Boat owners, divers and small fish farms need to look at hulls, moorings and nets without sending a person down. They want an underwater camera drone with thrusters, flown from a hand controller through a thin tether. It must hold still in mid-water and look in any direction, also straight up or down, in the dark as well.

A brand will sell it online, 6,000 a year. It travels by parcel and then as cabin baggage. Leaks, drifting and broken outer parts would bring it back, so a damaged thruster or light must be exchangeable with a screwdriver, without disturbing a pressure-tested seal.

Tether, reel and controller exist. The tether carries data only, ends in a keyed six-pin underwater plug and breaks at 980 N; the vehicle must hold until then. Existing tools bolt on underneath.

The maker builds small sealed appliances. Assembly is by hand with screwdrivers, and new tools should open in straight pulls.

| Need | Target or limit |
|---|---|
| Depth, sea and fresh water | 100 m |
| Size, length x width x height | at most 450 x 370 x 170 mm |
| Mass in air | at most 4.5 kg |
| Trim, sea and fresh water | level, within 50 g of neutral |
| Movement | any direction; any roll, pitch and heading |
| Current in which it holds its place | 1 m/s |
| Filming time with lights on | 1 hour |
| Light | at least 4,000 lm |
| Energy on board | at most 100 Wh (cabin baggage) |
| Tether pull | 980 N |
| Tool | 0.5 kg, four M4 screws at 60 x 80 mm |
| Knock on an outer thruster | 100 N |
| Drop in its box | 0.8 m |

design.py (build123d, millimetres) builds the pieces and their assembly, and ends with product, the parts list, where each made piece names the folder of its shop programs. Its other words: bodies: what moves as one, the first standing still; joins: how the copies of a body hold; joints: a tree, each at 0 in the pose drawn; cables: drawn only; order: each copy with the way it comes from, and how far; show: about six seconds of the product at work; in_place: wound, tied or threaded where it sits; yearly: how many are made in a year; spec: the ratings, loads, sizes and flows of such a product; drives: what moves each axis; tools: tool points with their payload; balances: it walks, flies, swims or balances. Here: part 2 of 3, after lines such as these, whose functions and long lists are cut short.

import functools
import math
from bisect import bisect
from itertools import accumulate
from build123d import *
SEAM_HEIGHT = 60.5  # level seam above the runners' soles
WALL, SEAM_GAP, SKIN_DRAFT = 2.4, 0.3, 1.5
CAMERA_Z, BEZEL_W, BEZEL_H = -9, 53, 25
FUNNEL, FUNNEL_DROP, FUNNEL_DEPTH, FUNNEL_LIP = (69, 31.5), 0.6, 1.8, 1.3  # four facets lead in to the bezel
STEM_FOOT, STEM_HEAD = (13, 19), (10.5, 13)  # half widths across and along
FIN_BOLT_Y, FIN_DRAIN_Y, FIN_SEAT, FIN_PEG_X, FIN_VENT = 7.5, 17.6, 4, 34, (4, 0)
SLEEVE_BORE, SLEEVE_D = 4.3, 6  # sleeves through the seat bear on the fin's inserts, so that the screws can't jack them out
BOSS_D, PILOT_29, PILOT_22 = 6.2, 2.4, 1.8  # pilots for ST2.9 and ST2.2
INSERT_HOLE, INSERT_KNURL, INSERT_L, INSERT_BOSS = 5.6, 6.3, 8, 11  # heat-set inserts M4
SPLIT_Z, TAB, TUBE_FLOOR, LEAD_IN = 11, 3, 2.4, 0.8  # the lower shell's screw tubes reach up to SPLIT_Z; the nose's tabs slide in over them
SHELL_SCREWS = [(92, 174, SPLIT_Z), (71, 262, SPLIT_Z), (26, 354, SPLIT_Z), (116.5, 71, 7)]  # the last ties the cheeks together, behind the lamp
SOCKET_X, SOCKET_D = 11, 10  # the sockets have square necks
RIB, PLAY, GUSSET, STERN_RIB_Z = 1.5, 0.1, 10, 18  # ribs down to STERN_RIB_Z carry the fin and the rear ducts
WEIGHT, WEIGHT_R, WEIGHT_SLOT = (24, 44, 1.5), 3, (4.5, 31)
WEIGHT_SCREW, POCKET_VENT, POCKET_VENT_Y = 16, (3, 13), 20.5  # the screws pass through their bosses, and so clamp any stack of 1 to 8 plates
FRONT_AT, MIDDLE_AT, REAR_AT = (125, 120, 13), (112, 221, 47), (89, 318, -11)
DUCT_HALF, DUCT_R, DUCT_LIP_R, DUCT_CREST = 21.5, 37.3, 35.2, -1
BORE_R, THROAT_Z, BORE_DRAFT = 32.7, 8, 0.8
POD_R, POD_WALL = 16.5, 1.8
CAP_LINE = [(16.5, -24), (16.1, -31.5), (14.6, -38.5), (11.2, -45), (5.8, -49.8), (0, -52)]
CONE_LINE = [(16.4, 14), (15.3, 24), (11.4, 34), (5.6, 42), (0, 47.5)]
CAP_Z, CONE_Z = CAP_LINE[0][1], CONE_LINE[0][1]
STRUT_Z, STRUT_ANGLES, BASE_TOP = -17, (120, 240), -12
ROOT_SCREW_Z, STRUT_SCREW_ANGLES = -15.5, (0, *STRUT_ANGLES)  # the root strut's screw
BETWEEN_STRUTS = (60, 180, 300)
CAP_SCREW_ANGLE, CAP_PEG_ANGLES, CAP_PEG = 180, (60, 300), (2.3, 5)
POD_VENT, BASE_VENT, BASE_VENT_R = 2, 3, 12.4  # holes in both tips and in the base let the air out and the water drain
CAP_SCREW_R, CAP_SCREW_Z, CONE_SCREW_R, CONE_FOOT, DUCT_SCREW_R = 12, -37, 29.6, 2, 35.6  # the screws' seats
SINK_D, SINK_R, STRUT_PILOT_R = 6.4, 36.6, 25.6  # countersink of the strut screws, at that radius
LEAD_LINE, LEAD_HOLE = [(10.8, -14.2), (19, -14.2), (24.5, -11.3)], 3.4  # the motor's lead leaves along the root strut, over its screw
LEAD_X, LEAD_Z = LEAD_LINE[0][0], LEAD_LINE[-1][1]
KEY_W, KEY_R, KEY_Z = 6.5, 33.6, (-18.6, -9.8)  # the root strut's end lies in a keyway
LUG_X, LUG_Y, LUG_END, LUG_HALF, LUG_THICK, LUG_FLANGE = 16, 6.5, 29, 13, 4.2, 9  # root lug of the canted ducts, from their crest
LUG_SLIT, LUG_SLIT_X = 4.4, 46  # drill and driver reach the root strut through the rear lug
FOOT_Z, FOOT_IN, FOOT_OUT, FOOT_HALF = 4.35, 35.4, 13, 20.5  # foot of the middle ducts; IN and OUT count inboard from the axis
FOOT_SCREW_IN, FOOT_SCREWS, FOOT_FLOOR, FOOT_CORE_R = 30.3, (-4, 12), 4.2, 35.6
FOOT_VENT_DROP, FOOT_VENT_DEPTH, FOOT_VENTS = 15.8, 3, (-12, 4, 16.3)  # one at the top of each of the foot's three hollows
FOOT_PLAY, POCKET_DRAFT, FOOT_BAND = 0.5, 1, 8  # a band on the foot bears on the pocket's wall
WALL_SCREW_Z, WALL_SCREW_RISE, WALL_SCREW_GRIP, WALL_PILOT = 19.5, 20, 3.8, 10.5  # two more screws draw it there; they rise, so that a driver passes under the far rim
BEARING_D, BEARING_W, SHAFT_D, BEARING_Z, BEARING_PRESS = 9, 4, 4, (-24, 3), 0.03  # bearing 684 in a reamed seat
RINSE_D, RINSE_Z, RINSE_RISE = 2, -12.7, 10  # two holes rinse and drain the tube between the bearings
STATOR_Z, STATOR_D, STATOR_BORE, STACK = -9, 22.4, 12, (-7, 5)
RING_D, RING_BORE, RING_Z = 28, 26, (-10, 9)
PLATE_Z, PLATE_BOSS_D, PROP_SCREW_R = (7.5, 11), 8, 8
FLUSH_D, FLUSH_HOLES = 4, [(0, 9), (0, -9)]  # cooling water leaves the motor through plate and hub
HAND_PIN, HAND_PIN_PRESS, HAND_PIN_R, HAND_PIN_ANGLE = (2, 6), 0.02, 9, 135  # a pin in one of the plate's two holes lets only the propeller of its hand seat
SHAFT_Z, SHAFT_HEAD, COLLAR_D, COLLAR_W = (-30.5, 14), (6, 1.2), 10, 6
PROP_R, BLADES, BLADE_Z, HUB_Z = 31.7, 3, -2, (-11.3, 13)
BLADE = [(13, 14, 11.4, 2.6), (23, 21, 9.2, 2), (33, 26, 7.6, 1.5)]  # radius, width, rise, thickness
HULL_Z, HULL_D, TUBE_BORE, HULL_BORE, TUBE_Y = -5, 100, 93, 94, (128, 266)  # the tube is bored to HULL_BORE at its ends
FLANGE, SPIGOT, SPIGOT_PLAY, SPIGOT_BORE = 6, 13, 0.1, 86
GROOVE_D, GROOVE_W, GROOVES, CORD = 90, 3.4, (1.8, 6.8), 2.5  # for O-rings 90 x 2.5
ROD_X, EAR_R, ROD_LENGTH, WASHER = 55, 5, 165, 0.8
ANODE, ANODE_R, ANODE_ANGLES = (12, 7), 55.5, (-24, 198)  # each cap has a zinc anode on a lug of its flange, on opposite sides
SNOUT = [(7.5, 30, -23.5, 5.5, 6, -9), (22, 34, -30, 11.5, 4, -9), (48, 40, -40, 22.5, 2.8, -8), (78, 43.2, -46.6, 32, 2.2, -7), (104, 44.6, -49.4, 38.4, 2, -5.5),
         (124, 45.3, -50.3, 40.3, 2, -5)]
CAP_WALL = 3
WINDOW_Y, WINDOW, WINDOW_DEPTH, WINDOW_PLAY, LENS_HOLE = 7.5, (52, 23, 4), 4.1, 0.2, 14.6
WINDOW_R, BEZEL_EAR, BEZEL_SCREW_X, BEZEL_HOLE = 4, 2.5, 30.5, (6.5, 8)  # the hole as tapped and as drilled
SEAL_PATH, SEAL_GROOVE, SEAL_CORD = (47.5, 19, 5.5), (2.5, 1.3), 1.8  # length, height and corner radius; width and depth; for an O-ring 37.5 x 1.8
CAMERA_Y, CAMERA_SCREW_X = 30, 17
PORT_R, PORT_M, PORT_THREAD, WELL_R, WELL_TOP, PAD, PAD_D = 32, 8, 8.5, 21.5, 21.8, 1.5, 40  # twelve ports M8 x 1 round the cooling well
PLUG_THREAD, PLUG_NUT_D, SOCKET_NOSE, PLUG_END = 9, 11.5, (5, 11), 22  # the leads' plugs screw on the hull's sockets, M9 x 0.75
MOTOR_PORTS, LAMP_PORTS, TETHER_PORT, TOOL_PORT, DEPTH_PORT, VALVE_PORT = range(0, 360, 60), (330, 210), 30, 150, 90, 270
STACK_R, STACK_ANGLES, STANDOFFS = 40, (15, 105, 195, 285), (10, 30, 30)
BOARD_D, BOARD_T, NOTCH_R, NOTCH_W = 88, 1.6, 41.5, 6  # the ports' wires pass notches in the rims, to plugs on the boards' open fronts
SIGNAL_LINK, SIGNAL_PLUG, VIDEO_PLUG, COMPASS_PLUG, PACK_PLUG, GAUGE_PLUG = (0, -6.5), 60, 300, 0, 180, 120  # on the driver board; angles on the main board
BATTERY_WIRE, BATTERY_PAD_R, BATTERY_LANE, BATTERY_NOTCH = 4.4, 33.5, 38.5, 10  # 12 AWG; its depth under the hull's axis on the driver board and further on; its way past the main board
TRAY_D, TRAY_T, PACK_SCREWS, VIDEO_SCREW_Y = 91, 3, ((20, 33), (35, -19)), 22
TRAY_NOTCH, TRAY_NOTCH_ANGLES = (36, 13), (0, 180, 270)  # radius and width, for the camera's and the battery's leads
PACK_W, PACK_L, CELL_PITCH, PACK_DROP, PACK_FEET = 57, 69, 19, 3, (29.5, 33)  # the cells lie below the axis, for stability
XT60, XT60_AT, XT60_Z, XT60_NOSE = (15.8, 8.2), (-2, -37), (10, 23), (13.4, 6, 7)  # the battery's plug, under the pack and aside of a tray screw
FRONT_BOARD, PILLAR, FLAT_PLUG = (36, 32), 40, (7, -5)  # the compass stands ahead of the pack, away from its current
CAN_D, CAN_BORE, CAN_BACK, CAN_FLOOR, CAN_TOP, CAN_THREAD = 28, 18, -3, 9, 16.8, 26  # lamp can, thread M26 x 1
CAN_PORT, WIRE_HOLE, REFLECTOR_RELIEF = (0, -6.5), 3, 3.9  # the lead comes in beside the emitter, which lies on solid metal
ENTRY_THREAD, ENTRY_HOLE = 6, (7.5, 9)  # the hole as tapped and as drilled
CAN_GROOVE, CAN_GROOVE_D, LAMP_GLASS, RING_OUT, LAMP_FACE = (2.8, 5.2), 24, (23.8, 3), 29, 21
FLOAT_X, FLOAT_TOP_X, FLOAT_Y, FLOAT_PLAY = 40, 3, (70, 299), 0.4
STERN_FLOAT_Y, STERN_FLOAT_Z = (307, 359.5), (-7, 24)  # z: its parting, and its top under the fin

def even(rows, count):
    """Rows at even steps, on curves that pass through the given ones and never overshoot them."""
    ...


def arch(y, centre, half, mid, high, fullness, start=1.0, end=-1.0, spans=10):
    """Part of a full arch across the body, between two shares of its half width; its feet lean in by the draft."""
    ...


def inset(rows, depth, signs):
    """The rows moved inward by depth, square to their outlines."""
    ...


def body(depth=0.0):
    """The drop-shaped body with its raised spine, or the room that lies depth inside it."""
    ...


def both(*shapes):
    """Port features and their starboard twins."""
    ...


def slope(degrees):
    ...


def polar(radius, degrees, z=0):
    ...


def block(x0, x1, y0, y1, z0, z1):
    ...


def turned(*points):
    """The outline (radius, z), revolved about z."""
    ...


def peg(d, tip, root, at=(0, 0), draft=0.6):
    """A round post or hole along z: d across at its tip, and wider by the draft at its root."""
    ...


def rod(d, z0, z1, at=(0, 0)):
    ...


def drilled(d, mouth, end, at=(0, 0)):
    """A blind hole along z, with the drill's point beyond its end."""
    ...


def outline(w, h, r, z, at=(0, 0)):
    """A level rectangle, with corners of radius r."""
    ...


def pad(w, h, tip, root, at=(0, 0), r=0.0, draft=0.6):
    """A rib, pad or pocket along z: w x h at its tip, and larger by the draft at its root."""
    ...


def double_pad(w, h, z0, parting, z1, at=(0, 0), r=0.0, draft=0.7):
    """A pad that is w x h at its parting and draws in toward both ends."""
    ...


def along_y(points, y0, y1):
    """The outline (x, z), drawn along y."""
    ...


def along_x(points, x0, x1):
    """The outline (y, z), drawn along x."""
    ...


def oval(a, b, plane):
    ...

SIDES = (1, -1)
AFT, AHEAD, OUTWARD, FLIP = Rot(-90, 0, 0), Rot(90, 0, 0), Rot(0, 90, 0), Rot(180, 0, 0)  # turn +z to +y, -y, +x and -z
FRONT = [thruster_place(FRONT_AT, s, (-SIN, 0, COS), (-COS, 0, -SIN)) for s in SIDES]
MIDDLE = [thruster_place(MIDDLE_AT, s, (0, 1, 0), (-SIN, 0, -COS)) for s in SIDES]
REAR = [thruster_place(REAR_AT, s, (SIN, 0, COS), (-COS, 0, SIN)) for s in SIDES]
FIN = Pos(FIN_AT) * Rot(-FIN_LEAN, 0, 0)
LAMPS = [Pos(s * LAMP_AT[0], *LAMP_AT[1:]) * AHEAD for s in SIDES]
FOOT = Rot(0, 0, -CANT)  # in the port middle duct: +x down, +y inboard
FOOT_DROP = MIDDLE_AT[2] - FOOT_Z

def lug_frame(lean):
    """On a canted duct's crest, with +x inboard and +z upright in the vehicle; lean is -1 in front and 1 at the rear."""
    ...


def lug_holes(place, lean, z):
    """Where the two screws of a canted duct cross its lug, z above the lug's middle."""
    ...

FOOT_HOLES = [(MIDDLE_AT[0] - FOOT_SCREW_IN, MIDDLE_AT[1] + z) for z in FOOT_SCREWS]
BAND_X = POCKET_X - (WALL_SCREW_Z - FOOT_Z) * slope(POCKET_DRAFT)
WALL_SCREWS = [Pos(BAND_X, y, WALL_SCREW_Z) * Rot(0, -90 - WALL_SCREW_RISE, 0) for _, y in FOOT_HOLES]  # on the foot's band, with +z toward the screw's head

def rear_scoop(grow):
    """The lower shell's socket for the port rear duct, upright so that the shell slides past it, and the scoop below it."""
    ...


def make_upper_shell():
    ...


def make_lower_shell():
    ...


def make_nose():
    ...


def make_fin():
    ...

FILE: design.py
def make_stern_float():
    """It lies in the lower shell and reaches up between and behind the rear ducts' lugs; its grooves take the stern's ribs and the sockets' leads."""
    (y0, y1), (parting, top), groove = STERN_FLOAT_Y, STERN_FLOAT_Z, RIB + 2 * FLOAT_PLAY + 0.2
    tongue, (x, y, _) = (REAR[0] * lug_frame(1) * Pos(LUG_END, 0, 0)).position.X, SHELL_SCREWS[2]
    beam, lug = REAR_AT[1] - LUG_Y + 2.5, REAR_AT[1] + LUG_HALF + 2
    with BuildPart() as room:
        add(pad(140, y1 - y0 - 2, -60, parting, (0, (y0 + y1) / 2), draft=1))
        add([pad(wide, y1 - front - 2, 50, parting, (0, (front + y1) / 2 - 0.3), 3, 1) for wide, front in ((2 * tongue - 4, beam), (86, lug))])
    with BuildPart() as piece:
        add(body(WALL + FLOAT_PLAY))
        add(room.part, mode=Mode.INTERSECT)
        add(both(rear_scoop(WALL + FLOAT_PLAY + 0.2)), mode=Mode.SUBTRACT)
        add([*both(*[pad(50, 20, parting, z, (x + 19.2, y + 4.2), 3, 1) for z in (60, -70)]), pad(2 * x, 20, top, 60, (0, y + 4), draft=1)], mode=Mode.SUBTRACT)  # round the screw tubes
        add([pad(2 * STEM_FOOT[0] + 9, 70, top, 60, (0, (y0 + y1) / 2), draft=1), *both(pad(3.6, 70, -3, top + 1, (SOCKET_X, (y0 + y1) / 2), draft=1))], mode=Mode.SUBTRACT)
        add(both(pad(20, groove, 9, 60, (SOCKET_X + 10, REAR_AT[1] + LUG_Y), draft=1)), mode=Mode.SUBTRACT)
    return piece.part


def make_trim_weight():
    with BuildPart() as weight:
        with BuildSketch():
            RectangleRounded(*WEIGHT[:2], WEIGHT_R)
            SlotOverall(WEIGHT_SLOT[1], WEIGHT_SLOT[0], 90, mode=Mode.SUBTRACT)
        extrude(amount=WEIGHT[2])
    return weight.part


# ---------------------------------------------------------------- thrusters
def bore_at(z):
    return BORE_R + abs(z - THROAT_Z) * slope(BORE_DRAFT)


def duct_ring():
    """The barrel-shaped ring with its rounded lips."""
    with BuildPart() as ring:
        with BuildSketch(Plane.XZ):
            with BuildLine():
                for way in SIDES:
                    z = way * (DUCT_HALF - 1.1)
                    TangentArc((DUCT_R, DUCT_CREST), (DUCT_LIP_R, z), tangent=(-slope(1), way))
                    ThreePointArc((DUCT_LIP_R, z), ((DUCT_LIP_R + bore_at(z)) / 2, way * DUCT_HALF), (bore_at(z), z))
                    Line((bore_at(z), z), (BORE_R, THROAT_Z))
            make_face()
        revolve(axis=Axis.Z)
    return ring.part


def radial(angle):
    """On a strut's screw, with +z outward from the thruster's axis."""
    return Rot(0, 0, angle) * Pos(0, 0, STRUT_Z if angle else ROOT_SCREW_Z) * OUTWARD


def sinks(root):
    """Angle, radius and width of the three countersinks; the root strut's lies at the radius root."""
    return [(a, r, round(SINK_D - 2 * (SINK_R - r), 2)) for a, r in zip(STRUT_SCREW_ANGLES, (root, SINK_R, SINK_R))]


LEAD_WAY = Pos(0, 0, LEAD_Z) * OUTWARD


def duct_holes(root):
    """The countersunk holes of the three radial screws, and the lead's hole."""
    holes = [turned((0, 31), (1.2, 31), (1.2, r - wide / 2 + 1.2), (wide / 2 + 1, r + 1), (0, r + 1)).moved(radial(a)) for a, r, wide in sinks(root)]
    return [*holes, rod(LEAD_HOLE, 31, DUCT_R).moved(LEAD_WAY)]


def key_slot():
    """The keyway that clocks the strut base, and stops it."""
    return pad(4, KEY_W, KEY_Z[1], -DUCT_HALF - 1, (KEY_R - 2, 0), draft=0.6)


def duct(root):
    """A duct as moulded."""
    with BuildPart() as piece:
        add(duct_ring())
        add(root)
        add(key_slot(), mode=Mode.SUBTRACT)
        for a in BETWEEN_STRUTS:  # lugs for the tail cone
            add(pad(7.4, 5.4, CONE_Z, THROAT_Z, (CONE_SCREW_R + 1, 0), 2.6, 1).moved(Rot(0, 0, a)))
            add(peg(PILOT_22, THROAT_Z - 1, CONE_Z + 1, polar(CONE_SCREW_R, a), 0.3), mode=Mode.SUBTRACT)
    return piece.part


def lug(lean):
    """The root of a canted duct: a channel that lies level in the vehicle.."""
    t, low = LUG_THICK / 2, -LUG_THICK / 2 - LUG_FLANGE
    half = [(LUG_HALF - 0.8, t), (LUG_HALF, 1.2), (LUG_HALF, -1.2), (LUG_HALF - 0.25, low), (LUG_HALF - 2.8, low), (LUG_HALF - 3, -t)]
    with BuildPart() as piece:
        add(along_x(half + [(-y, z) for y, z in reversed(half)], -14, LUG_END + 1))
        add(along_y([(-15, 5), (LUG_END - 5, 5), (LUG_END, 0), (LUG_END + low, low), (-15, low)], -20, 20), mode=Mode.INTERSECT)
    slit = [block(LUG_SLIT_X, 80, -LUG_SLIT / 2, LUG_SLIT / 2, -30, 30)] if lean > 0 else []
    return piece.part.moved(lug_frame(lean)).cut(rod(2 * BORE_R + 2.6, -30, 30), block(lug_tip(lean).X, 80, -20, 20, -30, 30), *slit)


def lug_tip(lean):
    """Where a flat for the gate ends the lug."""
    return (lug_frame(lean) * Pos(LUG_END - 0.7, 0, 0)).position


def lug_screw_holes(lean):
    return [rod(3.2, -4, 4, (LUG_X, s * LUG_Y)).moved(lug_frame(lean)) for s in SIDES]


def make_front_duct():
    with BuildPart() as piece:
        add(duct(lug(-1)))
        add([*duct_holes(SINK_R), *lug_screw_holes(-1)], mode=Mode.SUBTRACT)
    return piece.part


def make_rear_duct():
    with BuildPart() as piece:
        add(duct(lug(1)))
        add([*duct_holes(SINK_R), *lug_screw_holes(1)], mode=Mode.SUBTRACT)
    return piece.part


def foot():
    """The leg on which the port middle duct stands."""
    with BuildPart() as leg:
        add(double_pad(FOOT_DROP + 2, FOOT_IN - FOOT_OUT, -FOOT_HALF, DUCT_CREST, FOOT_HALF, (FOOT_DROP / 2 + 4, (FOOT_IN + FOOT_OUT) / 2)))
        band = double_pad(FOOT_BAND, 3, 1 - FOOT_HALF, DUCT_CREST, FOOT_HALF - 1, (0, -1.5), draft=0.5)
        add(band.moved(Pos(MIDDLE_AT[2] - WALL_SCREW_Z, MIDDLE_AT[0] - BAND_X) * Rot(0, 0, -POCKET_DRAFT)))
        add([rod(2 * BORE_R + 2.6, -30, 30), block(FOOT_DROP, 80, 0, 50, -30, 30)], mode=Mode.SUBTRACT)
        heel = double_pad(4, 6, -FOOT_HALF - 1, DUCT_CREST, FOOT_HALF + 1, (2, 0), draft=-0.7)  # a chamfer clears the pocket's rounded corner
        add(heel.moved(Pos(FOOT_DROP - LEAD_IN / 2, FOOT_IN - LEAD_IN / 2) * Rot(0, 0, 45)), mode=Mode.SUBTRACT)
    return leg.part.moved(FOOT)


def foot_core():
    """The hollow of the foot, open at its sole, round two screw bosses.."""
    with BuildPart() as core:
        add(pad(2 * FOOT_HALF - 5.4, FOOT_IN - FOOT_OUT - 5.2, 14.5, FOOT_DROP + 1, (0, (FOOT_IN + FOOT_OUT) / 2), 1.5, 0.6).moved(OUTWARD))
        add(rod(2 * FOOT_CORE_R, -30, 30), mode=Mode.SUBTRACT)
        for z in FOOT_SCREWS:
            add(pad(5.6, 10, FOOT_DROP + 2, 10, (-z, FOOT_SCREW_IN + 2), 2.6).moved(OUTWARD), mode=Mode.SUBTRACT)
            add(peg(PILOT_29 - 0.2, FOOT_DROP - 10, FOOT_DROP + 1, (-z, FOOT_SCREW_IN)).moved(OUTWARD))
        add(pad(2 * FOOT_HALF + 4, FOOT_IN - FOOT_OUT + 4, FOOT_DROP, 90, (0, (FOOT_IN + FOOT_OUT) / 2), draft=3).moved(OUTWARD))
    return core.part.moved(FOOT)


def foot_vents():
    """On the foot's inboard face, with +z out of it."""
    return [FOOT * Pos(FOOT_VENT_DROP, FOOT_IN, z) * AFT for z in FOOT_VENTS]


def foot_pilots():
    """On the foot's band, with +z out of it, for the rising screws."""
    return [MIDDLE[0].inverse() * at for at in WALL_SCREWS]


def make_port_duct():
    with BuildPart() as piece:
        add(duct(foot()))
        add([*duct_holes(FOOT_CORE_R), foot_core(), *[drilled(PILOT_29, 1, -WALL_PILOT).moved(at) for at in foot_pilots()], *[drilled(POD_VENT, 1, -FOOT_VENT_DEPTH).moved(at) for at in foot_vents()]], mode=Mode.SUBTRACT)
    return piece.part


def make_starboard_duct():
    with BuildPart() as piece:
        add(make_port_duct())
        mirror(about=Plane.XZ, mode=Mode.REPLACE)
    return piece.part


def lead_ramp(up, close):
    """All between the height close and the lead's line, moved up by up."""
    line = [(r, z + up) for r, z in (*LEAD_LINE, (40, LEAD_Z))]
    return along_y([*line, (40, close), (LEAD_X, close)], -5, 5)


def strut_base_moulding():
    seat, top, end = BEARING_D / 2 - 0.2, BEARING_Z[1] + BEARING_W - 0.3, bore_at(STRUT_Z + 4) - 0.05
    with BuildPart() as base:
        with BuildSketch(Plane.XZ):
            with BuildLine():  # rim, floor and bearing tube
                Polyline((POD_R - 0.1, BASE_TOP), (POD_R, STRUT_Z), (POD_R - 0.1, CAP_Z), (15.4, CAP_Z), (15.35, CAP_Z - 1), (14.6, CAP_Z - 1), (14.45, STRUT_Z - 1.2),
                         (6.4, STRUT_Z - 1.2), (6.3, CAP_Z + 0.3), (seat + 0.45, CAP_Z + 0.3), (seat, CAP_Z + 1.3), (seat, BEARING_Z[0] + BEARING_W), (3.8, BEARING_Z[0] + BEARING_W),
                         (3.6, STRUT_Z + 8), (3.8, BEARING_Z[1]), (seat, BEARING_Z[1]), (seat, top - 1), (seat + 0.45, top), (STATOR_BORE / 2 - 0.4, top),
                         (STATOR_BORE / 2 - 0.16, top - 0.5), (STATOR_BORE / 2 - 0.02, STATOR_Z), (6.7, STATOR_Z), (6.8, STRUT_Z + 1), (14.45, STRUT_Z + 1), (14.55, BASE_TOP), close=True)
            make_face()
        revolve(axis=Axis.Z)
        for a in STRUT_ANGLES:  # two struts that blend into the pod and flare into screw bosses
            wires = [oval(long, thick, Plane((x, 0, STRUT_Z), x_dir=(0, 0, 1), z_dir=(1, 0, 0))) for x, long, thick in ((15.2, 4.9, 3.6), (17, 4.6, 2.1), (18.5, 4.3, 1.6), (24, 3.8, 1.6), (28, 3.6, 2.4), (34, 3.6, 2.9))]
            add((Solid.make_loft(wires, True) & rod(2 * end, -30, 0)).moved(Rot(0, 0, a)))
        add(double_pad(KEY_R - 15.3, KEY_W - 0.1, KEY_Z[0], STRUT_Z, KEY_Z[1], ((KEY_R + 15.2) / 2, 0), draft=1) & lead_ramp(1.7, -30))  # the root strut, whose end keys into the duct
        add(pad(24, 3.3, STRUT_Z, 0, (25, 0), draft=1) & lead_ramp(-1.85, 1), mode=Mode.SUBTRACT)  # groove in which the lead is bedded in epoxy
        add([pad(6, 1.5, STRUT_Z + 4, STRUT_Z, (8, s * 3.05), draft=1) for s in SIDES])  # keys that keep the stator from turning
        add(peg(5.4, CAP_Z, STRUT_Z - 0.5, polar(CAP_SCREW_R, CAP_SCREW_ANGLE), 1))
        add(peg(PILOT_22 - 0.05, STRUT_Z - 0.2, CAP_Z - 1, polar(CAP_SCREW_R, CAP_SCREW_ANGLE), 0.3), mode=Mode.SUBTRACT)
        for a in CAP_PEG_ANGLES:
            add([peg(5.4, CAP_Z, STRUT_Z - 0.5, polar(CAP_SCREW_R, a), 1), peg(CAP_PEG[0], CAP_Z - CAP_PEG[1], CAP_Z + 0.5, polar(CAP_SCREW_R, a))])
        add([rod(BASE_VENT, STRUT_Z - 2, STRUT_Z + 2, polar(BASE_VENT_R, a)) for a in range(30, 360, 60)], mode=Mode.SUBTRACT)
    return base.part


def bearing_seats():
    """Mouth and end of each reamed seat; the reamer stops just short of the shoulder."""
    return [(BEARING_Z[0], BEARING_Z[0] + BEARING_W - 0.2), (BEARING_Z[1] + BEARING_W, BEARING_Z[1] + 0.2)]


def rinse_holes():
    """On the axis, with +z outward over the base's rim."""
    return [Rot(0, 0, s * 90) * Pos(0, 0, RINSE_Z) * Rot(0, 90 - RINSE_RISE, 0) for s in SIDES]


def make_strut_base():
    with BuildPart() as base:
        add(strut_base_moulding())
        add([drilled(PILOT_22, 34, STRUT_PILOT_R).moved(radial(a)) for a in STRUT_SCREW_ANGLES], mode=Mode.SUBTRACT)
        add([drilled(BEARING_D - BEARING_PRESS, *ends) for ends in bearing_seats()], mode=Mode.SUBTRACT)
        add([rod(RINSE_D, 2, 8).moved(at) for at in rinse_holes()], mode=Mode.SUBTRACT)
    return base.part


def ogive(line, depth=0.0):
    """A solid of the pod's cap or cone, or the room inside it; its foot leans in by the draft."""
    way = math.copysign(1, line[-1][1] - line[0][1])
    points = [Vector(r, z) for r, z in line]
    if depth:
        ways = [(points[min(k + 1, len(line) - 1)] - points[max(k - 1, 0)]).normalized() for k in range(len(line))]
        points = [p + Vector(-t.Y, t.X) * way * depth for p, t in zip(points, ways)]
        points[0], points[-1] = Vector(line[0][0] - depth, line[0][1] - way), Vector(0, line[-1][1] - way * depth * 1.3)
    with BuildPart() as piece:
        with BuildSketch(Plane.XZ):
            with BuildLine():
                Spline(points, tangents=((-slope(1.2), way), points[-1] - points[-2] + Vector(-1, 0)))
                Polyline(points[-1], (0, points[0].Y), points[0])
            make_face()
        revolve(axis=Axis.Z)
    return piece.part


def cap_room():
    screw, pegs = polar(CAP_SCREW_R, CAP_SCREW_ANGLE), [polar(CAP_SCREW_R, a) for a in CAP_PEG_ANGLES]
    with BuildPart() as room:
        add(ogive(CAP_LINE, POD_WALL))
        add([peg(6, CAP_Z + 2, CAP_SCREW_Z, screw, 1), peg(7.6, CAP_SCREW_Z + 2, -56, screw, 1), *[peg(5.4, CAP_Z + 2, -56, at) for at in pegs]], mode=Mode.SUBTRACT)
        add(turned((14.4, CAP_Z + 1), (14.5, CAP_Z - 1.2), (15.45, CAP_Z - 1.2), (15.55, CAP_Z + 1)))  # groove for the base's lip
        add([peg(2.4, CAP_SCREW_Z - 0.5, CAP_Z + 1, screw, 0.5), *[peg(CAP_PEG[0], CAP_SCREW_Z - 1.5, CAP_Z + 1, at) for at in pegs]])
        add(peg(POD_VENT, CAP_LINE[-1][1] - 1, CAP_LINE[-2][1] + 5))
    return room.part


def cap_lump():
    return ogive(CAP_LINE).rotate(Axis.Z, 90).cut(peg(4.6, CAP_SCREW_Z, -56, polar(CAP_SCREW_R, CAP_SCREW_ANGLE), 1))


def make_pod_cap():
    with BuildPart() as cap:
        add(cap_lump())
        add(cap_room(), mode=Mode.SUBTRACT)
    return cap.part

def cone_lump():
    with BuildPart() as cone:
        add(ogive(CONE_LINE))
        for a in BETWEEN_STRUTS:  # three vanes, each with a foot
            vane = pad(14.5, 1.8, CONE_Z + 8, CONE_Z, (20.2, 0), draft=1) & along_y([(12, CONE_Z - 1), (28, CONE_Z - 1), (28, CONE_Z + 4), (12, CONE_Z + 8)], -3, 3)
            add([vane.moved(Rot(0, 0, a)), peg(5.5, CONE_Z + CONE_FOOT, CONE_Z, polar(CONE_SCREW_R, a), 1)])
            add(peg(2.4, CONE_Z - 1, CONE_Z + CONE_FOOT + 1, polar(CONE_SCREW_R, a)), mode=Mode.SUBTRACT)
    return cone.part


def cone_room():
    return ogive(CONE_LINE, POD_WALL).fuse(peg(POD_VENT, CONE_LINE[-1][1] + 1, CONE_LINE[-2][1] - 5))


def make_tail_cone():
    with BuildPart() as cone:
        add(cone_lump())
        add(cone_room(), mode=Mode.SUBTRACT)
    return cone.part


def blade():
    """One blade of the right-hand propeller."""
    wires = []
    for x, width, rise, thick in BLADE:
        at = lambda share, up: Vector(x, share * width / 2, BLADE_Z + share * rise / 2 + up)
        wires.append(Wire([Edge.make_three_point_arc(at(-1, 0.35), at(0, thick / 2), at(1, 0.35)), Edge.make_line(at(1, 0.35), at(1, -0.35)),
                           Edge.make_three_point_arc(at(1, -0.35), at(0, -thick / 2), at(-1, -0.35)), Edge.make_line(at(-1, -0.35), at(-1, 0.35))]))
    return Solid.make_loft(wires) & rod(2 * PROP_R, -20, 20).rotate(Axis.Z, 180)


def hub_room():
    return peg(RING_D + 0.1, PLATE_Z[1], HUB_Z[0] - 1, draft=0.8)


def hand_pin(hand):
    """Where the pin stands for a right-hand (1) or left-hand (-1) propeller."""
    return polar(HAND_PIN_R, hand * HAND_PIN_ANGLE, PLATE_Z[0])


def make_right_propeller():
    with BuildPart() as propeller:
        add(turned((0, HUB_Z[0]), (POD_R - 0.25, HUB_Z[0]), (POD_R - 0.1, BLADE_Z), (POD_R - 0.3, HUB_Z[1] - 0.6), (POD_R - 0.8, HUB_Z[1]), (0, HUB_Z[1])).rotate(Axis.Z, 60))
        with PolarLocations(0, BLADES):
            add(blade())
        add([hub_room(), peg(PLATE_BOSS_D + 0.1, HUB_Z[1] + 1, PLATE_Z[1] - 1)], mode=Mode.SUBTRACT)
        add([peg(2.7, HUB_Z[1] + 1, PLATE_Z[1] - 1, (s * PROP_SCREW_R, 0)) for s in SIDES], mode=Mode.SUBTRACT)
        add([peg(FLUSH_D, HUB_Z[1] + 1, PLATE_Z[1] - 1, at) for at in FLUSH_HOLES], mode=Mode.SUBTRACT)
        add(peg(HAND_PIN[0] + 0.4, HUB_Z[1] + 1, PLATE_Z[1] - 1, hand_pin(1)), mode=Mode.SUBTRACT)
    return propeller.part


def make_left_propeller():
    with BuildPart() as propeller:
        add(make_right_propeller())
        mirror(about=Plane.XZ, mode=Mode.REPLACE)
    return propeller.part


def revolved(points):
    with BuildPart() as piece:
        with BuildSketch(Plane.XZ):
            Polygon(*points, align=None)
        revolve(axis=Axis.Z)
    return piece.part


def plate_line():
    low, high, nose = *PLATE_Z, BEARING_Z[1] + BEARING_W
    return [(SHAFT_D / 2, nose), (2.7, nose), (3.2, low), (RING_BORE / 2 - 0.3, low), (RING_BORE / 2 - 0.02, low + 0.3), (RING_BORE / 2 - 0.02, RING_Z[1]), (RING_D / 2, RING_Z[1]),
            (RING_D / 2, high - 0.3), (RING_D / 2 - 0.3, high), (PLATE_BOSS_D / 2, high), (PLATE_BOSS_D / 2, SHAFT_Z[1] - 0.4), (PLATE_BOSS_D / 2 - 0.4, SHAFT_Z[1]), (SHAFT_D / 2, SHAFT_Z[1])]


def make_rotor_plate():
    with BuildPart() as plate:
        add(revolved(plate_line()))
        add([rod(2.5, 0, 20, (s * PROP_SCREW_R, 0)) for s in SIDES] + [rod(FLUSH_D, 0, 20, at) for at in FLUSH_HOLES], mode=Mode.SUBTRACT)
        add([rod(HAND_PIN[0] - HAND_PIN_PRESS, 0, 20, hand_pin(s)) for s in SIDES], mode=Mode.SUBTRACT)
    return plate.part


def shaft_line():
    run, press, shoulder = SHAFT_D / 2 - 0.005, SHAFT_D / 2 + 0.015, BEARING_Z[1] + BEARING_W + 0.2
    head, top = SHAFT_HEAD[0] / 2, SHAFT_Z[1] + SHAFT_HEAD[1]  # the head takes the propeller's pull off the press fit
    return [(0, SHAFT_Z[0]), (run - 0.4, SHAFT_Z[0]), (run, SHAFT_Z[0] + 0.4), (run, shoulder), (press, shoulder + 0.3), (press, SHAFT_Z[1]),
            (head, SHAFT_Z[1]), (head, top - 0.4), (head - 0.4, top), (0, top)]


def make_shaft():
    return revolved(shaft_line())


def collar_line():
    r = COLLAR_D / 2
    return [(SHAFT_D / 2 + 0.01, 0), (r - 0.3, 0), (r, 0.3), (r, COLLAR_W - 0.5), (3.2, COLLAR_W - 0.5), (2.7, COLLAR_W), (SHAFT_D / 2 + 0.01, COLLAR_W)]


def make_collar():
    with BuildPart() as collar:
        add(revolved(collar_line()))
        add(rod(2.5, 0, COLLAR_D).moved(Pos(0, 0, (COLLAR_W - 0.5) / 2) * OUTWARD), mode=Mode.SUBTRACT)
    return collar.part


def make_stator():
    """Nine wound teeth, potted, with the lead's stub."""
    with BuildPart() as stator:
        add(rod(15, STATOR_Z, STACK[1] + 1.5))
        with PolarLocations(0, 9):
            add([block(7, 10.2, -2.3, 2.3, STATOR_Z + 0.3, STACK[1] + 1.7), block(9.8, 12, -3.1, 3.1, *STACK) & rod(STATOR_D, *STACK)])
        add(block(7.1, LEAD_X, -2.2, 2.2, STRUT_Z + 1.1, STATOR_Z + 0.5))
        add(rod(STATOR_BORE + 0.04, STATOR_Z, 20), mode=Mode.SUBTRACT)
    return stator.part


def make_magnet_ring():
    with BuildPart() as ring:
        add(turned((RING_BORE / 2, RING_Z[0]), (RING_D / 2, RING_Z[0]), (RING_D / 2, RING_Z[1]), (RING_BORE / 2, RING_Z[1])))
        with PolarLocations(0, 12):
            add(block(STATOR_D / 2 + 0.4, RING_BORE / 2 + 0.1, -2.4, 2.4, *STACK))
    return ring.part


def make_bearing_outer():
    return revolved([(3.7, 0), (4.2, 0), (4.5, 0.3), (4.5, 3.7), (4.2, 4), (3.7, 4), (3.7, 3.8), (2.9, 3.8), (2.9, 2.6), (2.5, 2.4), (2.5, 1.6), (2.9, 1.4), (2.9, 0.2), (3.7, 0.2)])


def make_bearing_inner():
    return revolved([(2, 0), (2.8, 0), (2.8, 1.35), (2.45, 1.55), (2.45, 2.45), (2.8, 2.65), (2.8, 4), (2, 4)])


# ---------------------------------------------------------------- pressure hull
def tube_line():
    length, bore, out = TUBE_Y[1] - TUBE_Y[0], HULL_BORE / 2, HULL_D / 2
    return [(bore + 0.7, 0), (out, 0), (out, length), (bore + 0.7, length), (bore, length - 2), (bore, length - SPIGOT - 1), (TUBE_BORE / 2, length - SPIGOT - 2.5),
            (TUBE_BORE / 2, SPIGOT + 2.5), (bore, SPIGOT + 1), (bore, 2)]  # 20 degree lead-ins for the O-rings


def make_hull_tube():
    return revolved(tube_line())


def spigot_line(stock=0.0):
    """From the flange at z = 0 down to the spigot's end; with stock, as cast."""
    r = (HULL_BORE - SPIGOT_PLAY) / 2
    if stock:
        return [(r + stock + 0.3, -stock), (r + stock, -SPIGOT - stock)]
    line = [(r, 0)]
    for z in GROOVES:
        line += [(r, -z), (GROOVE_D / 2, -z), (GROOVE_D / 2, -z - GROOVE_W), (r, -z - GROOVE_W)]
    return [*line, (r, 1 - SPIGOT), (r - 0.6, -SPIGOT)]


def flange(stock, bore, anode):
    """A cap's flange, spigot and ears, and its anode's lug at that angle, with the flange's joint face at z = 0."""
    with BuildPart() as piece:
        add(turned((bore, FLANGE), (HULL_D / 2 - 0.2, FLANGE), (HULL_D / 2 + 0.2 * stock / FLANGE, -stock), *spigot_line(stock), (bore, -SPIGOT - stock)))
        ear = pad(30, 2 * EAR_R - 0.4, FLANGE, -stock, (ROD_X + EAR_R - 15.2, 0), EAR_R - 0.6, 2).cut(rod(HULL_BORE + 3, -5, 10))
        add([*both(ear), ear.rotate(Axis.Z, anode)])
        add(both(peg(4.4, -1, FLANGE + 1, (ROD_X, 0), 3)), mode=Mode.SUBTRACT)
    return piece.part


def anode_hole(angle):
    return rod(3, -1, FLANGE + 1, polar(ANODE_R, angle))


def snout(depth, start):
    """The snout's outside, moved inward by depth; with start, the hollow from there on."""
    rows = inset(even(SNOUT, 12), depth, {1: -1, 2: 1, 3: -1})
    if start:
        rows = [[start, 25.5, CAMERA_Z - 12, CAMERA_Z + 12, 5, CAMERA_Z], *[r for r in rows if start + 6 < r[0] < 118], [TUBE_Y[0], 42.6, HULL_Z - 42.6, HULL_Z + 42.6, 2, HULL_Z]]
    return Solid.make_loft([Wire([arch(y, 0, half, mid, z - mid, n) for z in (bottom, top)]) for y, half, bottom, top, n, mid in rows])


CAP_FACE = Pos(0, TUBE_Y[0], HULL_Z) * AHEAD  # the front cap's joint face
ON_CAMERA = Pos(0, 0, CAMERA_Z) * AHEAD  # z counts forward from the nose's flat


def front_cap_forms(stock=0.0):
    """The front cap as a lump, and its hollow; with stock, as cast."""
    floor, spare = WINDOW_Y + WINDOW_DEPTH, WINDOW_PLAY - stock * 0.75
    with BuildPart() as lump:
        add(snout(0, 0))
        add([flange(stock, 20, ANODE_ANGLES[0]).moved(CAP_FACE), *both(peg(6.4, -WINDOW_Y, -32, (BEZEL_SCREW_X, 0), 1.5).moved(ON_CAMERA))])
        add(pad(WINDOW[0] + 2 * spare, WINDOW[1] + 2 * spare, stock / 2 - floor, 1 - WINDOW_Y, r=WINDOW_R + spare, draft=4 * stock).moved(ON_CAMERA), mode=Mode.SUBTRACT)
    with BuildPart() as hollow:
        add(snout(CAP_WALL, floor + 4.2))
        add(turned((0, FLANGE - 2), (41, FLANGE - 2), (42.9, -1), (SPIGOT_BORE / 2 + 0.2, -SPIGOT - 2), (0, -SPIGOT - 2)).moved(CAP_FACE))
        for s in SIDES:
            post = peg(6.5, -CAMERA_Y, -floor - 2, (s * CAMERA_SCREW_X, 0), 2).cut(peg(2.3, -CAMERA_Y + 9, -CAMERA_Y - 1, (s * CAMERA_SCREW_X, 0), 1.5))
            add(post.moved(ON_CAMERA), mode=Mode.SUBTRACT)
        add(peg(LENS_HOLE, 1 - floor, -floor - 5, draft=3).moved(ON_CAMERA))
    return lump.part, hollow.part


def make_front_cap():
    lump, hollow = front_cap_forms()
    (long, high, r), (wide, deep), floor = SEAL_PATH, SEAL_GROOVE, -WINDOW_Y - WINDOW_DEPTH
    outer, inner = (pad(long + s * wide, high + s * wide, floor - deep, floor + 1, r=r + s * wide / 2, draft=0) for s in SIDES)
    with BuildPart() as cap:
        add(lump)
        add([hollow, outer.cut(inner).moved(ON_CAMERA), anode_hole(ANODE_ANGLES[0]).moved(CAP_FACE)], mode=Mode.SUBTRACT)
        tapped, deep = (-WINDOW_Y - depth for depth in BEZEL_HOLE)
        add(both(rod(2.5, tapped, 0, (BEZEL_SCREW_X, 0)).moved(ON_CAMERA), drilled(2.05, 0, deep, (BEZEL_SCREW_X, 0)).moved(ON_CAMERA)), mode=Mode.SUBTRACT)
    return cap.part


def rear_cap_casting(stock=0.0):
    """The rear cap without its holes: its well brings water to the drivers' heat."""
    top = -WELL_TOP - stock
    with BuildPart() as cap:
        add(flange(stock, 40, ANODE_ANGLES[1]) - turned((0, -30), (SPIGOT_BORE / 2 + 0.6, -30), (SPIGOT_BORE / 2 - 0.8, 0), (0, 0)))
        add(turned((0, top), (WELL_R - 0.5, top), (WELL_R - 0.5, -WELL_TOP), (WELL_R + 0.3, -1), (WELL_R + 1.3, 0), (45, 0), (45, FLANGE), (WELL_R - 1.5, FLANGE),
                   (WELL_R - 3, FLANGE - 2), (WELL_R - 4.2, 5 - WELL_TOP), (WELL_R - 5.7, 3.5 - WELL_TOP), (0, 3.5 - WELL_TOP)))
        if stock:  # a ring of stock where the ports' O-rings lie
            add(turned((PORT_R - 8, FLANGE - 1), (PORT_R - 7.5, FLANGE + stock), (PORT_R + 7.5, FLANGE + stock), (PORT_R + 8, FLANGE - 1)))
        add([peg(PORT_M + 4, FLANGE - PORT_THREAD, 1, polar(PORT_R, a), 5) for a in range(0, 360, 30)])  # bosses for a full diameter of thread
        tip = 6.8 - 2 * stock * slope(1.5)
        add([pad(tip + 3, tip, -SPIGOT - stock, 1, (STACK_R + 1.5, 0), tip / 2 - 0.4, 1.5).moved(Rot(0, 0, -a)) & rod(GROOVE_D - 1, -20, 5) for a in STACK_ANGLES])
    return cap.part


def make_rear_cap():
    with BuildPart() as cap:
        add(rear_cap_casting())
        add([rod(PORT_M, FLANGE - PORT_THREAD - 1, FLANGE + 1, polar(PORT_R, a)) for a in range(0, 360, 30)], mode=Mode.SUBTRACT)
        add(anode_hole(ANODE_ANGLES[1]), mode=Mode.SUBTRACT)
        for a in STACK_ANGLES:
            add([rod(3, -SPIGOT - 1, -SPIGOT + 7, polar(STACK_R, -a)), drilled(2.5, -SPIGOT, -SPIGOT + 9, polar(STACK_R, -a))], mode=Mode.SUBTRACT)
    return cap.part


def bezel_mouth():
    """The flared opening; z counts forward from the glass."""
    return Solid.make_loft([outline(45, 17.4, 1.2, -1), outline(45.2, 17.6, 1.3, 0.8), outline(BEZEL_W - 3, BEZEL_H - 3, 1.6, WINDOW_Y - FUNNEL_DEPTH + 0.3)], True)


def make_bezel():
    with BuildPart() as bezel:
        add(pad(BEZEL_W - 0.3, BEZEL_H - 0.3, WINDOW_Y - FUNNEL_DEPTH, 0, r=1.5, draft=1.5))
        add(pad(2 * BEZEL_SCREW_X + 7, 12, BEZEL_EAR, 0, r=4, draft=3))  # ears behind the nose
        add([bezel_mouth(), *both(peg(2.8, -1, BEZEL_EAR + 1, (BEZEL_SCREW_X, 0), 3))], mode=Mode.SUBTRACT)
    return bezel.part


def make_window():
    with BuildPart() as window:
        with BuildSketch():
            RectangleRounded(*WINDOW[:2], WINDOW_R)
        extrude(amount=WINDOW[2])
    return window.part


def make_window_seal():
    """The O-ring as it lies in its groove."""
    with BuildPart() as seal:
        path = outline(*SEAL_PATH, 0)
        with BuildSketch(Plane(path @ 0, z_dir=path % 0)):
            Circle(SEAL_CORD / 2)
        sweep(path=path)
    return seal.part


def make_thermal_pad():
    with BuildPart() as sheet:
        Cylinder(PAD_D / 2, PAD, align=(Align.CENTER, Align.CENTER, Align.MIN))
    return sheet.part


def round_board(notches, wires=()):
    """notches: angle, radius and width of each; wires: where the battery's leads are soldered in."""
    with BuildPart() as board:
        with BuildSketch():
            Circle(BOARD_D / 2)
            for a, r, wide in notches:
                with Locations(Rot(0, 0, a) * Pos(r + 10, 0)):
                    SlotCenterToCenter(20, wide, mode=Mode.SUBTRACT)
            with Locations(*[polar(STACK_R, a) for a in STACK_ANGLES]):
                Circle(1.6, mode=Mode.SUBTRACT)
            for at in wires:
                with Locations(at):
                    Circle(1.5, mode=Mode.SUBTRACT)
        extrude(amount=BOARD_T)
    return board.part


MAIN_PORTS = (*LAMP_PORTS, TETHER_PORT, TOOL_PORT, DEPTH_PORT)


def make_driver_board():
    return round_board([(a, NOTCH_R, NOTCH_W) for a in (*MOTOR_PORTS, *MAIN_PORTS)], [(s * BATTERY_WIRE, -BATTERY_PAD_R) for s in SIDES])


def make_main_board():
    return round_board([(270, BATTERY_LANE - 1, BATTERY_NOTCH), *[(a, NOTCH_R, NOTCH_W) for a in (SIGNAL_PLUG, *MAIN_PORTS)]])


PILLARS = [(s * CELL_PITCH / 2, CELL_PITCH / 2) for s in SIDES]  # between the cells, from the pack's middle


def make_front_board():
    with BuildPart() as board:
        with BuildSketch():
            RectangleRounded(*FRONT_BOARD, 3)
            with Locations(*PILLARS):
                Circle(1.6, mode=Mode.SUBTRACT)
        extrude(amount=BOARD_T)
    return board.part


def pack_screws():
    return [(s * x, y) for s in SIDES for x, y in PACK_SCREWS]


def make_tray():
    with BuildPart() as tray:
        with BuildSketch():
            Circle(TRAY_D / 2)
            for a in TRAY_NOTCH_ANGLES:
                with Locations(Rot(0, 0, a) * Pos(TRAY_NOTCH[0] + 10, 0)):
                    SlotCenterToCenter(20, TRAY_NOTCH[1], mode=Mode.SUBTRACT)
            with Locations(*[polar(STACK_R, a) for a in STACK_ANGLES], *pack_screws()):
                Circle(1.7, mode=Mode.SUBTRACT)
            with Locations(*[(0, s * VIDEO_SCREW_Y) for s in SIDES]):
                Circle(1.25, mode=Mode.SUBTRACT)
        extrude(amount=TRAY_T)
    return tray.part


# ---------------------------------------------------------------- lamps: z counts forward
def can_line():
    r, groove, thread, ledge = CAN_D / 2, CAN_GROOVE_D / 2, CAN_THREAD / 2, CAN_TOP - 1.15
    return [(0, CAN_BACK), (r - 0.4, CAN_BACK), (r, CAN_BACK + 0.4), (r, CAN_GROOVE[0]), (groove, CAN_GROOVE[0]), (groove, CAN_GROOVE[1]), (r, CAN_GROOVE[1]), (r, 8.6), (12.2, 8.6), (12.2, 10.6),
            (thread, 10.6), (thread, ledge - 0.7), (thread - 0.7, ledge), (10, ledge), (10, CAN_TOP), (CAN_BORE / 2, CAN_TOP), (CAN_BORE / 2, CAN_FLOOR), (0, CAN_FLOOR)]


def make_lamp_can():
    tapped, deep = (CAN_BACK + depth for depth in ENTRY_HOLE)
    with BuildPart() as can:
        add(revolved(can_line()))
        add([rod(PORT_M, CAN_BACK, tapped, CAN_PORT), drilled(PORT_M - 1, CAN_BACK, deep, CAN_PORT), rod(WIRE_HOLE, CAN_BACK, CAN_FLOOR, CAN_PORT)], mode=Mode.SUBTRACT)
    return can.part


def ring_line():
    r, thread, glass = RING_OUT / 2, CAN_THREAD / 2, CAN_TOP + LAMP_GLASS[1]
    return [(thread, 10), (r - 0.3, 10), (r, 10.3), (r, LAMP_FACE - 0.5), (r - 0.5, LAMP_FACE), (10.5, LAMP_FACE), (10.5, glass), (12.1, glass), (12.1, CAN_TOP), (thread + 0.15, CAN_TOP),
            (thread + 0.15, CAN_TOP - 2), (thread, CAN_TOP - 2)]


def make_lamp_ring():
    return revolved(ring_line())


def reflector_line():
    """It stands on a narrow foot round the emitter; wires, pads and regulator lie under its hollow back."""
    r, foot, rim = CAN_BORE / 2 - 0.05, CAN_FLOOR + 1.6, CAN_TOP - 0.2  # short of the glass, which must seat on the can
    return [(4.2, foot), (r - REFLECTOR_RELIEF, foot), (r, foot + REFLECTOR_RELIEF), (r, rim), (r - 0.6, rim), (4.2, foot + 0.6)]


def make_reflector():
    return revolved(reflector_line())


def make_lamp_glass():
    return revolved([(0, CAN_TOP), (LAMP_GLASS[0] / 2, CAN_TOP), (LAMP_GLASS[0] / 2, CAN_TOP + LAMP_GLASS[1]), (0, CAN_TOP + LAMP_GLASS[1])])


def make_led():
    """The wires come up through the notch to a solder pad on each side of it; the regulator lies opposite."""
    top = CAN_FLOOR + 1.6
    with BuildPart() as module:
        add(revolved([(0, CAN_FLOOR), (8.9, CAN_FLOOR), (8.9, top), (3.6, top), (3.6, top + 1), (0, top + 1)]))
        add([block(-1.5, 1.5, 6.4, 8.3, top, top + 1), *both(block(2.4, 4.4, -7.4, -5.8, top, top + 0.3))])
        add(pad(WIRE_HOLE + 0.4, 10, CAN_FLOOR - 1, top + 0.5, (0, CAN_PORT[1] - 3.3), WIRE_HOLE / 2, 0), mode=Mode.SUBTRACT)
    return module.part


# ---------------------------------------------------------------- bought parts
def hexagon(across, z0, z1):
    return Solid.extrude(Face(Wire.make_polygon([polar(across / math.sqrt(3), a, z0) for a in range(0, 360, 60)])), (0, 0, z1 - z0))


def port_fitting(across, top, inside=PORT_THREAD):
    """A fitting for a port M8 x 1, with a recess for an O-ring 8 x 1.5 under its collar, and a hexagon."""
    return [turned((0, -inside), (3.5, -inside), (4, 0.5 - inside), (4, 1.15), (5.9, 1.15), (5.9, 0), (6.7, 0), (6.7, 2.5), (0, 2.5)), hexagon(across, 2.5, top)]


def make_penetrator():
    with BuildPart() as entry:
        add(port_fitting(8, 7.5, ENTRY_THREAD))
        add(rod(3.2, -ENTRY_THREAD, 7.5), mode=Mode.SUBTRACT)
    return entry.part


def make_depth_sensor():
    with BuildPart() as sensor:
        add(port_fitting(8, 6.5, 10))
        add(rod(3, 2, 6.5), mode=Mode.SUBTRACT)
    return sensor.part


def make_relief_valve():
    with BuildPart() as valve:
        add([*port_fitting(11, 6), rod(10, 6, 12)])
        add([rod(5, -PORT_THREAD, 4), rod(3, -6, 6).moved(Pos(0, 0, 8.5) * OUTWARD)], mode=Mode.SUBTRACT)
    return valve.part


def make_hull_socket():
    """A threaded nose round six pins and a key."""
    root, tip = SOCKET_NOSE
    with BuildPart() as socket:
        add([*port_fitting(11, root), rod(PLUG_THREAD, root, tip)])
        add(rod(6.6, root, tip), mode=Mode.SUBTRACT)
        add([*[rod(1, root, tip - 2, polar(2, a)) for a in range(0, 360, 60)], block(-0.5, 0.5, 2.8, 3.4, root, tip)])
    return socket.part


def make_cable_plug():
    """As it sits on its socket: the insert in the nose, the coupling nut over it, and the moulded boot."""
    (root, tip), nut = SOCKET_NOSE, PLUG_NUT_D / 2
    with BuildPart() as plug:
        add(revolved([(0, root), (3.25, root), (3.25, tip), (PLUG_THREAD / 2, tip), (PLUG_THREAD / 2, root + 1.5), (nut, root + 1.5), (nut, tip + 3), (4, tip + 3), (2.6, PLUG_END), (0, PLUG_END)]))
        add([*[rod(1.05, root, tip - 1.5, polar(2, a)) for a in range(0, 360, 60)], block(-0.6, 0.6, 2.7, 3.4, root, tip)], mode=Mode.SUBTRACT)
    return plug.part


def make_socket(capped):
    """z = 0 is the stern's flat. The tether's plug closes one socket, and a screw cap the other."""
    with BuildPart() as socket:
        add(turned((0, -17), (5.5, -17), (5.5, -5), (8, -5), (8, -WALL - 0.35), (4.9, -WALL - 0.35), (4.9, 0.1), (8, 0.1), (8, 1.6), (6.5, 1.6), (6.5, 5), (4.6, 5), (4.6, 0.5), (0, 0.5)))
        add(block(-SOCKET_D / 2, SOCKET_D / 2, -SOCKET_D / 2, SOCKET_D / 2, -4, 0.3))
        add([rod(1, -1, 3.5, polar(2.8, a)) for a in range(30, 360, 60)] + [block(-0.6, 0.6, 4.2, 5.2, 0.4, 4.5)])  # six pins and the key
        if capped:
            add(turned((0, 3.8), (5, 3.8), (5, 1.8), (7.8, 1.8), (7.8, 4.6), (7.3, 5.1), (0, 5.1)))
    return socket.part


def make_camera():
    """z = 0 is the face that lies on the cap's posts."""
    with BuildPart() as camera:
        add([block(-20.5, 20.5, -12, 12, -1.6, 0), block(-10, 10, -10, 10, -6, 6)])
        add(turned((0, 6), (7, 6), (7, CAMERA_Y - 12.3), (5.5, CAMERA_Y - 12.3), (5, CAMERA_Y - 13.2), (2.6, CAMERA_Y - 12.3), (0, CAMERA_Y - 12)))
        add(both(rod(3.2, -2, 1, (CAMERA_SCREW_X, 0))), mode=Mode.SUBTRACT)
    return camera.part


def make_video_module():
    with BuildPart() as module:
        add([block(-18, 18, -18, 18, 0, 7), block(-4, 4, -VIDEO_SCREW_Y - 3, VIDEO_SCREW_Y + 3, 0, 3.1)])
        add([rod(2.7, -1, 4, (0, s * VIDEO_SCREW_Y)) for s in SIDES], mode=Mode.SUBTRACT)
    return module.part


def make_battery():
    """Nine cells in three holders. The rear one has four ears that keep the screws away from the cells, the middle one four feet that bear in the tube and the XT60 socket."""
    (top_x, top_y), (side_x, side_y) = PACK_SCREWS
    with BuildPart() as pack:
        for z0, z1 in ((2, 7), PACK_FEET, (PACK_L - 8, PACK_L)):
            with BuildSketch(Plane.XY.offset(z0)), Locations((0, -PACK_DROP)):
                RectangleRounded(PACK_W + 2, PACK_W + 2, 10)
            extrude(amount=z1 - z0)
        add(both(pad(8, 14, 0, 7, (top_x, top_y - 3), 3.9, 0), pad(14, 8, 0, 7, (side_x - 3, side_y), 3.9, 0)))
        with Locations((0, -PACK_DROP, PACK_L / 2 + 1)), GridLocations(CELL_PITCH, CELL_PITCH, 3, 3):
            Cylinder(9.15, 65)
        for a in range(45, 360, 90):
            add((block(32, 50, -5, 5, *PACK_FEET) & rod(TUBE_BORE - 0.3, 0, PACK_L)).moved(Rot(0, 0, a)))
        add(pad(XT60[0], XT60[1] + 2, XT60_Z[1], PACK_FEET[1], (XT60_AT[0], XT60_AT[1] + 1), draft=0))
        add(xt60_nose(0), mode=Mode.SUBTRACT)
        add([rod(3, 0, 6, at) for at in pack_screws()] + [rod(3, PACK_L - 7, PACK_L, (x, y - PACK_DROP)) for x, y in PILLARS], mode=Mode.SUBTRACT)
    return pack.part


def xt60_nose(grip):
    """Keyed by two cut corners; in the pack's frame."""
    (wide, high, long), z = XT60_NOSE, XT60_Z[1]
    x, y = wide / 2 + grip, high / 2 + grip
    return Solid.extrude(Face(Wire.make_polygon([(XT60_AT[0] + a, XT60_AT[1] + b, z) for a, b in ((-x, -y), (x - 2, -y), (x, 2 - y), (x, y - 2), (x - 2, y), (-x, y))])), (0, 0, long))


def make_battery_plug():
    with BuildPart() as plug:
        add([pad(*XT60, *XT60_Z, XT60_AT, 1, 0), xt60_nose(0.01)])
    return plug.part


def make_desiccant():
    with BuildPart() as sachet:
        Box(40, 30, 7, align=(Align.CENTER, Align.CENTER, Align.MIN))
        fillet(sachet.edges(), 2.5)
    return sachet.part


def standoff(length):
    with BuildPart() as piece:
        add([hexagon(5.5, 0, length), turned((0, -6), (1.2, -6), (1.5, -5.7), (1.5, 0), (0, 0))])
        add(rod(3, length - 6, length), mode=Mode.SUBTRACT)
    return piece.part


def pan_screw(d, length, head, high, point):
    """A pan head with a cross recess; point: the length of its tapered tip."""
    with BuildPart() as screw:
        add(turned((0, -length), (d / 2 - min(point / 2, 0.4 * d), -length), (d / 2, point - length), (d / 2, 0), (head / 2, 0), (head / 2, 0.55 * high), (head / 3, high), (0, high)))
        add([block(-a, a, -b, b, 0.4 * high, high) for a, b in ((head / 4, d / 10), (d / 10, head / 4))], mode=Mode.SUBTRACT)
    return screw.part


def tapping_screw(d, length):
    return pan_screw(d, length, *{2.2: (4.2, 1.83), 2.9: (5.5, 2.41)}[d], 0.8 * d)


def countersunk_screw():
    with BuildPart() as screw:
        add(turned((0, -9.5), (0.3, -9.5), (1.1, -7.7), (1.1, -1.1), (1.95, -0.25), (1.95, 0), (0, 0)))
        add([block(-a, a, -b, b, -0.9, 0) for a, b in ((1, 0.22), (0.22, 1))], mode=Mode.SUBTRACT)
    return screw.part


def machine_screw(d, length):
    return pan_screw(d, length, *{2.5: (5, 2.1), 3: (5.6, 2.4), 4: (8, 3.1)}[d], 0.12 * d)


def make_insert():
    """Below its collar it is drawn to the knurl's root: the knurl, as wide as the collar, melts into the hole's wall"""
    root = INSERT_HOLE / 2 + 0.02
    return revolved([(2, 0), (INSERT_KNURL / 2, 0), (INSERT_KNURL / 2, 1), (root, 1), (root, INSERT_L), (2, INSERT_L)])


def make_hand_pin():
    r, long = HAND_PIN[0] / 2, HAND_PIN[1]
    return revolved([(0, 0), (r - 0.2, 0), (r, 0.2), (r, long - 0.2), (r - 0.2, long), (0, long)])


def make_set_screw():
    return revolved([(0, -3), (0.95, -3), (1.25, -2.7), (1.25, 0), (0.7, 0), (0.7, -1.2), (0, -1.2)])


def make_nut():
    with BuildPart() as nut:
        add([hexagon(7, 0, 3.2), turned((0, 3.2), (3.3, 3.2), (2.8, 5), (0, 5))])
        add(rod(4, 0, 5), mode=Mode.SUBTRACT)
    return nut.part


def ring(bore, outside, z0, z1):
    return revolved([(bore / 2, z0), (outside / 2, z0), (outside / 2, z1), (bore / 2, z1)])


def make_tie_rod():
    return revolved([(0, 0), (2, 0), (2, 0.5 - ROD_LENGTH), (1.55, -ROD_LENGTH), (0, -ROD_LENGTH)])


def o_ring(bore, cord):
    with BuildPart() as piece:
        Torus((bore + cord) / 2, cord / 2)
    return piece.part


# ---------------------------------------------------------------- places
UP = Pos(0, 0, SEAM_HEIGHT)
REAR_FACE = Pos(0, TUBE_Y[1], HULL_Z) * AFT  # the rear cap's joint face
DRIVER_Y = TUBE_Y[1] - SPIGOT - STANDOFFS[0]
MAIN_Y = DRIVER_Y - BOARD_T - STANDOFFS[1]
TRAY_Y = MAIN_Y - BOARD_T - STANDOFFS[2]
PACK_Y = TRAY_Y - TRAY_T
PORT_Y = TUBE_Y[1] + FLANGE
FRONT_BOARD_Y = PACK_Y - PACK_L - PILLAR
RIGHT_HANDED, LEFT_HANDED = (1, 4, 5), (2, 3, 6)


def in_hull(y, x=0.0, z=0.0):
    """A place in the hull that faces forward; x and z count from the hull's axis."""
    return Pos(x, y, HULL_Z + z) * AHEAD


def on_stack(y):
    return [in_hull(y, *polar(STACK_R, a)[:2]) for a in STACK_ANGLES]


def port(angle):
    return in_hull(PORT_Y, *polar(PORT_R, angle)[:2]) * FLIP


def twins(x, y, z):
    return [Pos(s * x, y, z) for s in SIDES]


def on_pillars(y):
    return [in_hull(y, x, z - PACK_DROP) for x, z in PILLARS]


SOCKETS = [port(a) for a in (*MOTOR_PORTS, *LAMP_PORTS, TETHER_PORT, TOOL_PORT)]
ENTRIES = [lamp * Pos(*CAN_PORT, CAN_BACK) * FLIP for lamp in LAMPS]
ANODES = [face * Pos(polar(ANODE_R, a, FLANGE)) for face, a in zip((CAP_FACE, REAR_FACE), ANODE_ANGLES)]
RADIAL = [radial(a) * Pos(0, 0, DUCT_SCREW_R) for a in STRUT_SCREW_ANGLES]
SET_SCREW = Pos(SHAFT_D / 2 + 3, 0, BEARING_Z[0] - (COLLAR_W + 0.5) / 2) * OUTWARD
LUG_SCREWS = [Pos(p) * FLIP for places, lean in ((FRONT, -1), (REAR, 1)) for place in places for p in lug_holes(place, lean, -LUG_THICK / 2)]
FOOT_SCREW_PLACES = [Pos(s * x, y, FOOT_Z - FOOT_FLOOR) * FLIP for s in SIDES for x, y in FOOT_HOLES]
WALL_SCREW_PLACES = [Pos(s * BAND_X, y, WALL_SCREW_Z) * Rot(0, -s * (90 + WALL_SCREW_RISE), 0) * Pos(0, 0, WALL_SCREW_GRIP) for s in SIDES for _, y in FOOT_HOLES]

if __name__ == "__main__":
    front_duct, rear_duct, base, cap, cone, right, left = make_front_duct(), make_rear_duct(), make_strut_base(), make_pod_cap(), make_tail_cone(), make_right_propeller(), make_left_propeller()
    plate, shaft, collar, stator, magnets, outer, inner = make_rotor_plate(), make_shaft(), make_collar(), make_stator(), make_magnet_ring(), make_bearing_outer(), make_bearing_inner()
    can, lamp_ring, reflector, glass, led, entry = make_lamp_can(), make_lamp_ring(), make_reflector(), make_lamp_glass(), make_led(), make_penetrator()
    weight, tie_rod, nut, set_screw, washer, insert, pin = make_trim_weight(), make_tie_rod(), make_nut(), make_set_screw(), ring(4.3, 9, 0, WASHER), make_insert(), make_hand_pin()
    socket, plug, anode, sleeve, pillar = make_hull_socket(), make_cable_plug(), ring(3.2, ANODE[0], 0, ANODE[1]), ring(SLEEVE_BORE, SLEEVE_D, -FIN_SEAT, 0), standoff(PILLAR)

    hull_seal, port_seal, lamp_seal, rear_post, middle_post, front_post = o_ring(GROOVE_D, CORD), o_ring(8, 1.5), o_ring(20, 1.5), *map(standoff, STANDOFFS)
    st22x6, st22x19, st29x9, st29x13, st29x16 = (tapping_screw(*size) for size in ((2.2, 6.5), (2.2, 19), (2.9, 9.5), (2.9, 13), (2.9, 16)))
    sunk = countersunk_screw()
    m25x5, m25x6, m25x8, m3x6, m3x8, m3x12, m4x14 = (machine_screw(*size) for size in ((2.5, 5), (2.5, 6), (2.5, 8), (3, 6), (3, 8), (3, 12), (4, 14)))
    weight_screw = machine_screw(4, WEIGHT_SCREW)
    assembly = Compound(children=[
        UP * make_upper_shell(),  # Upper shell-1
        UP * make_lower_shell(),  # Lower shell-1
        UP * make_nose(),  # Nose-1
        UP * FIN * make_fin(),  # Fin-1
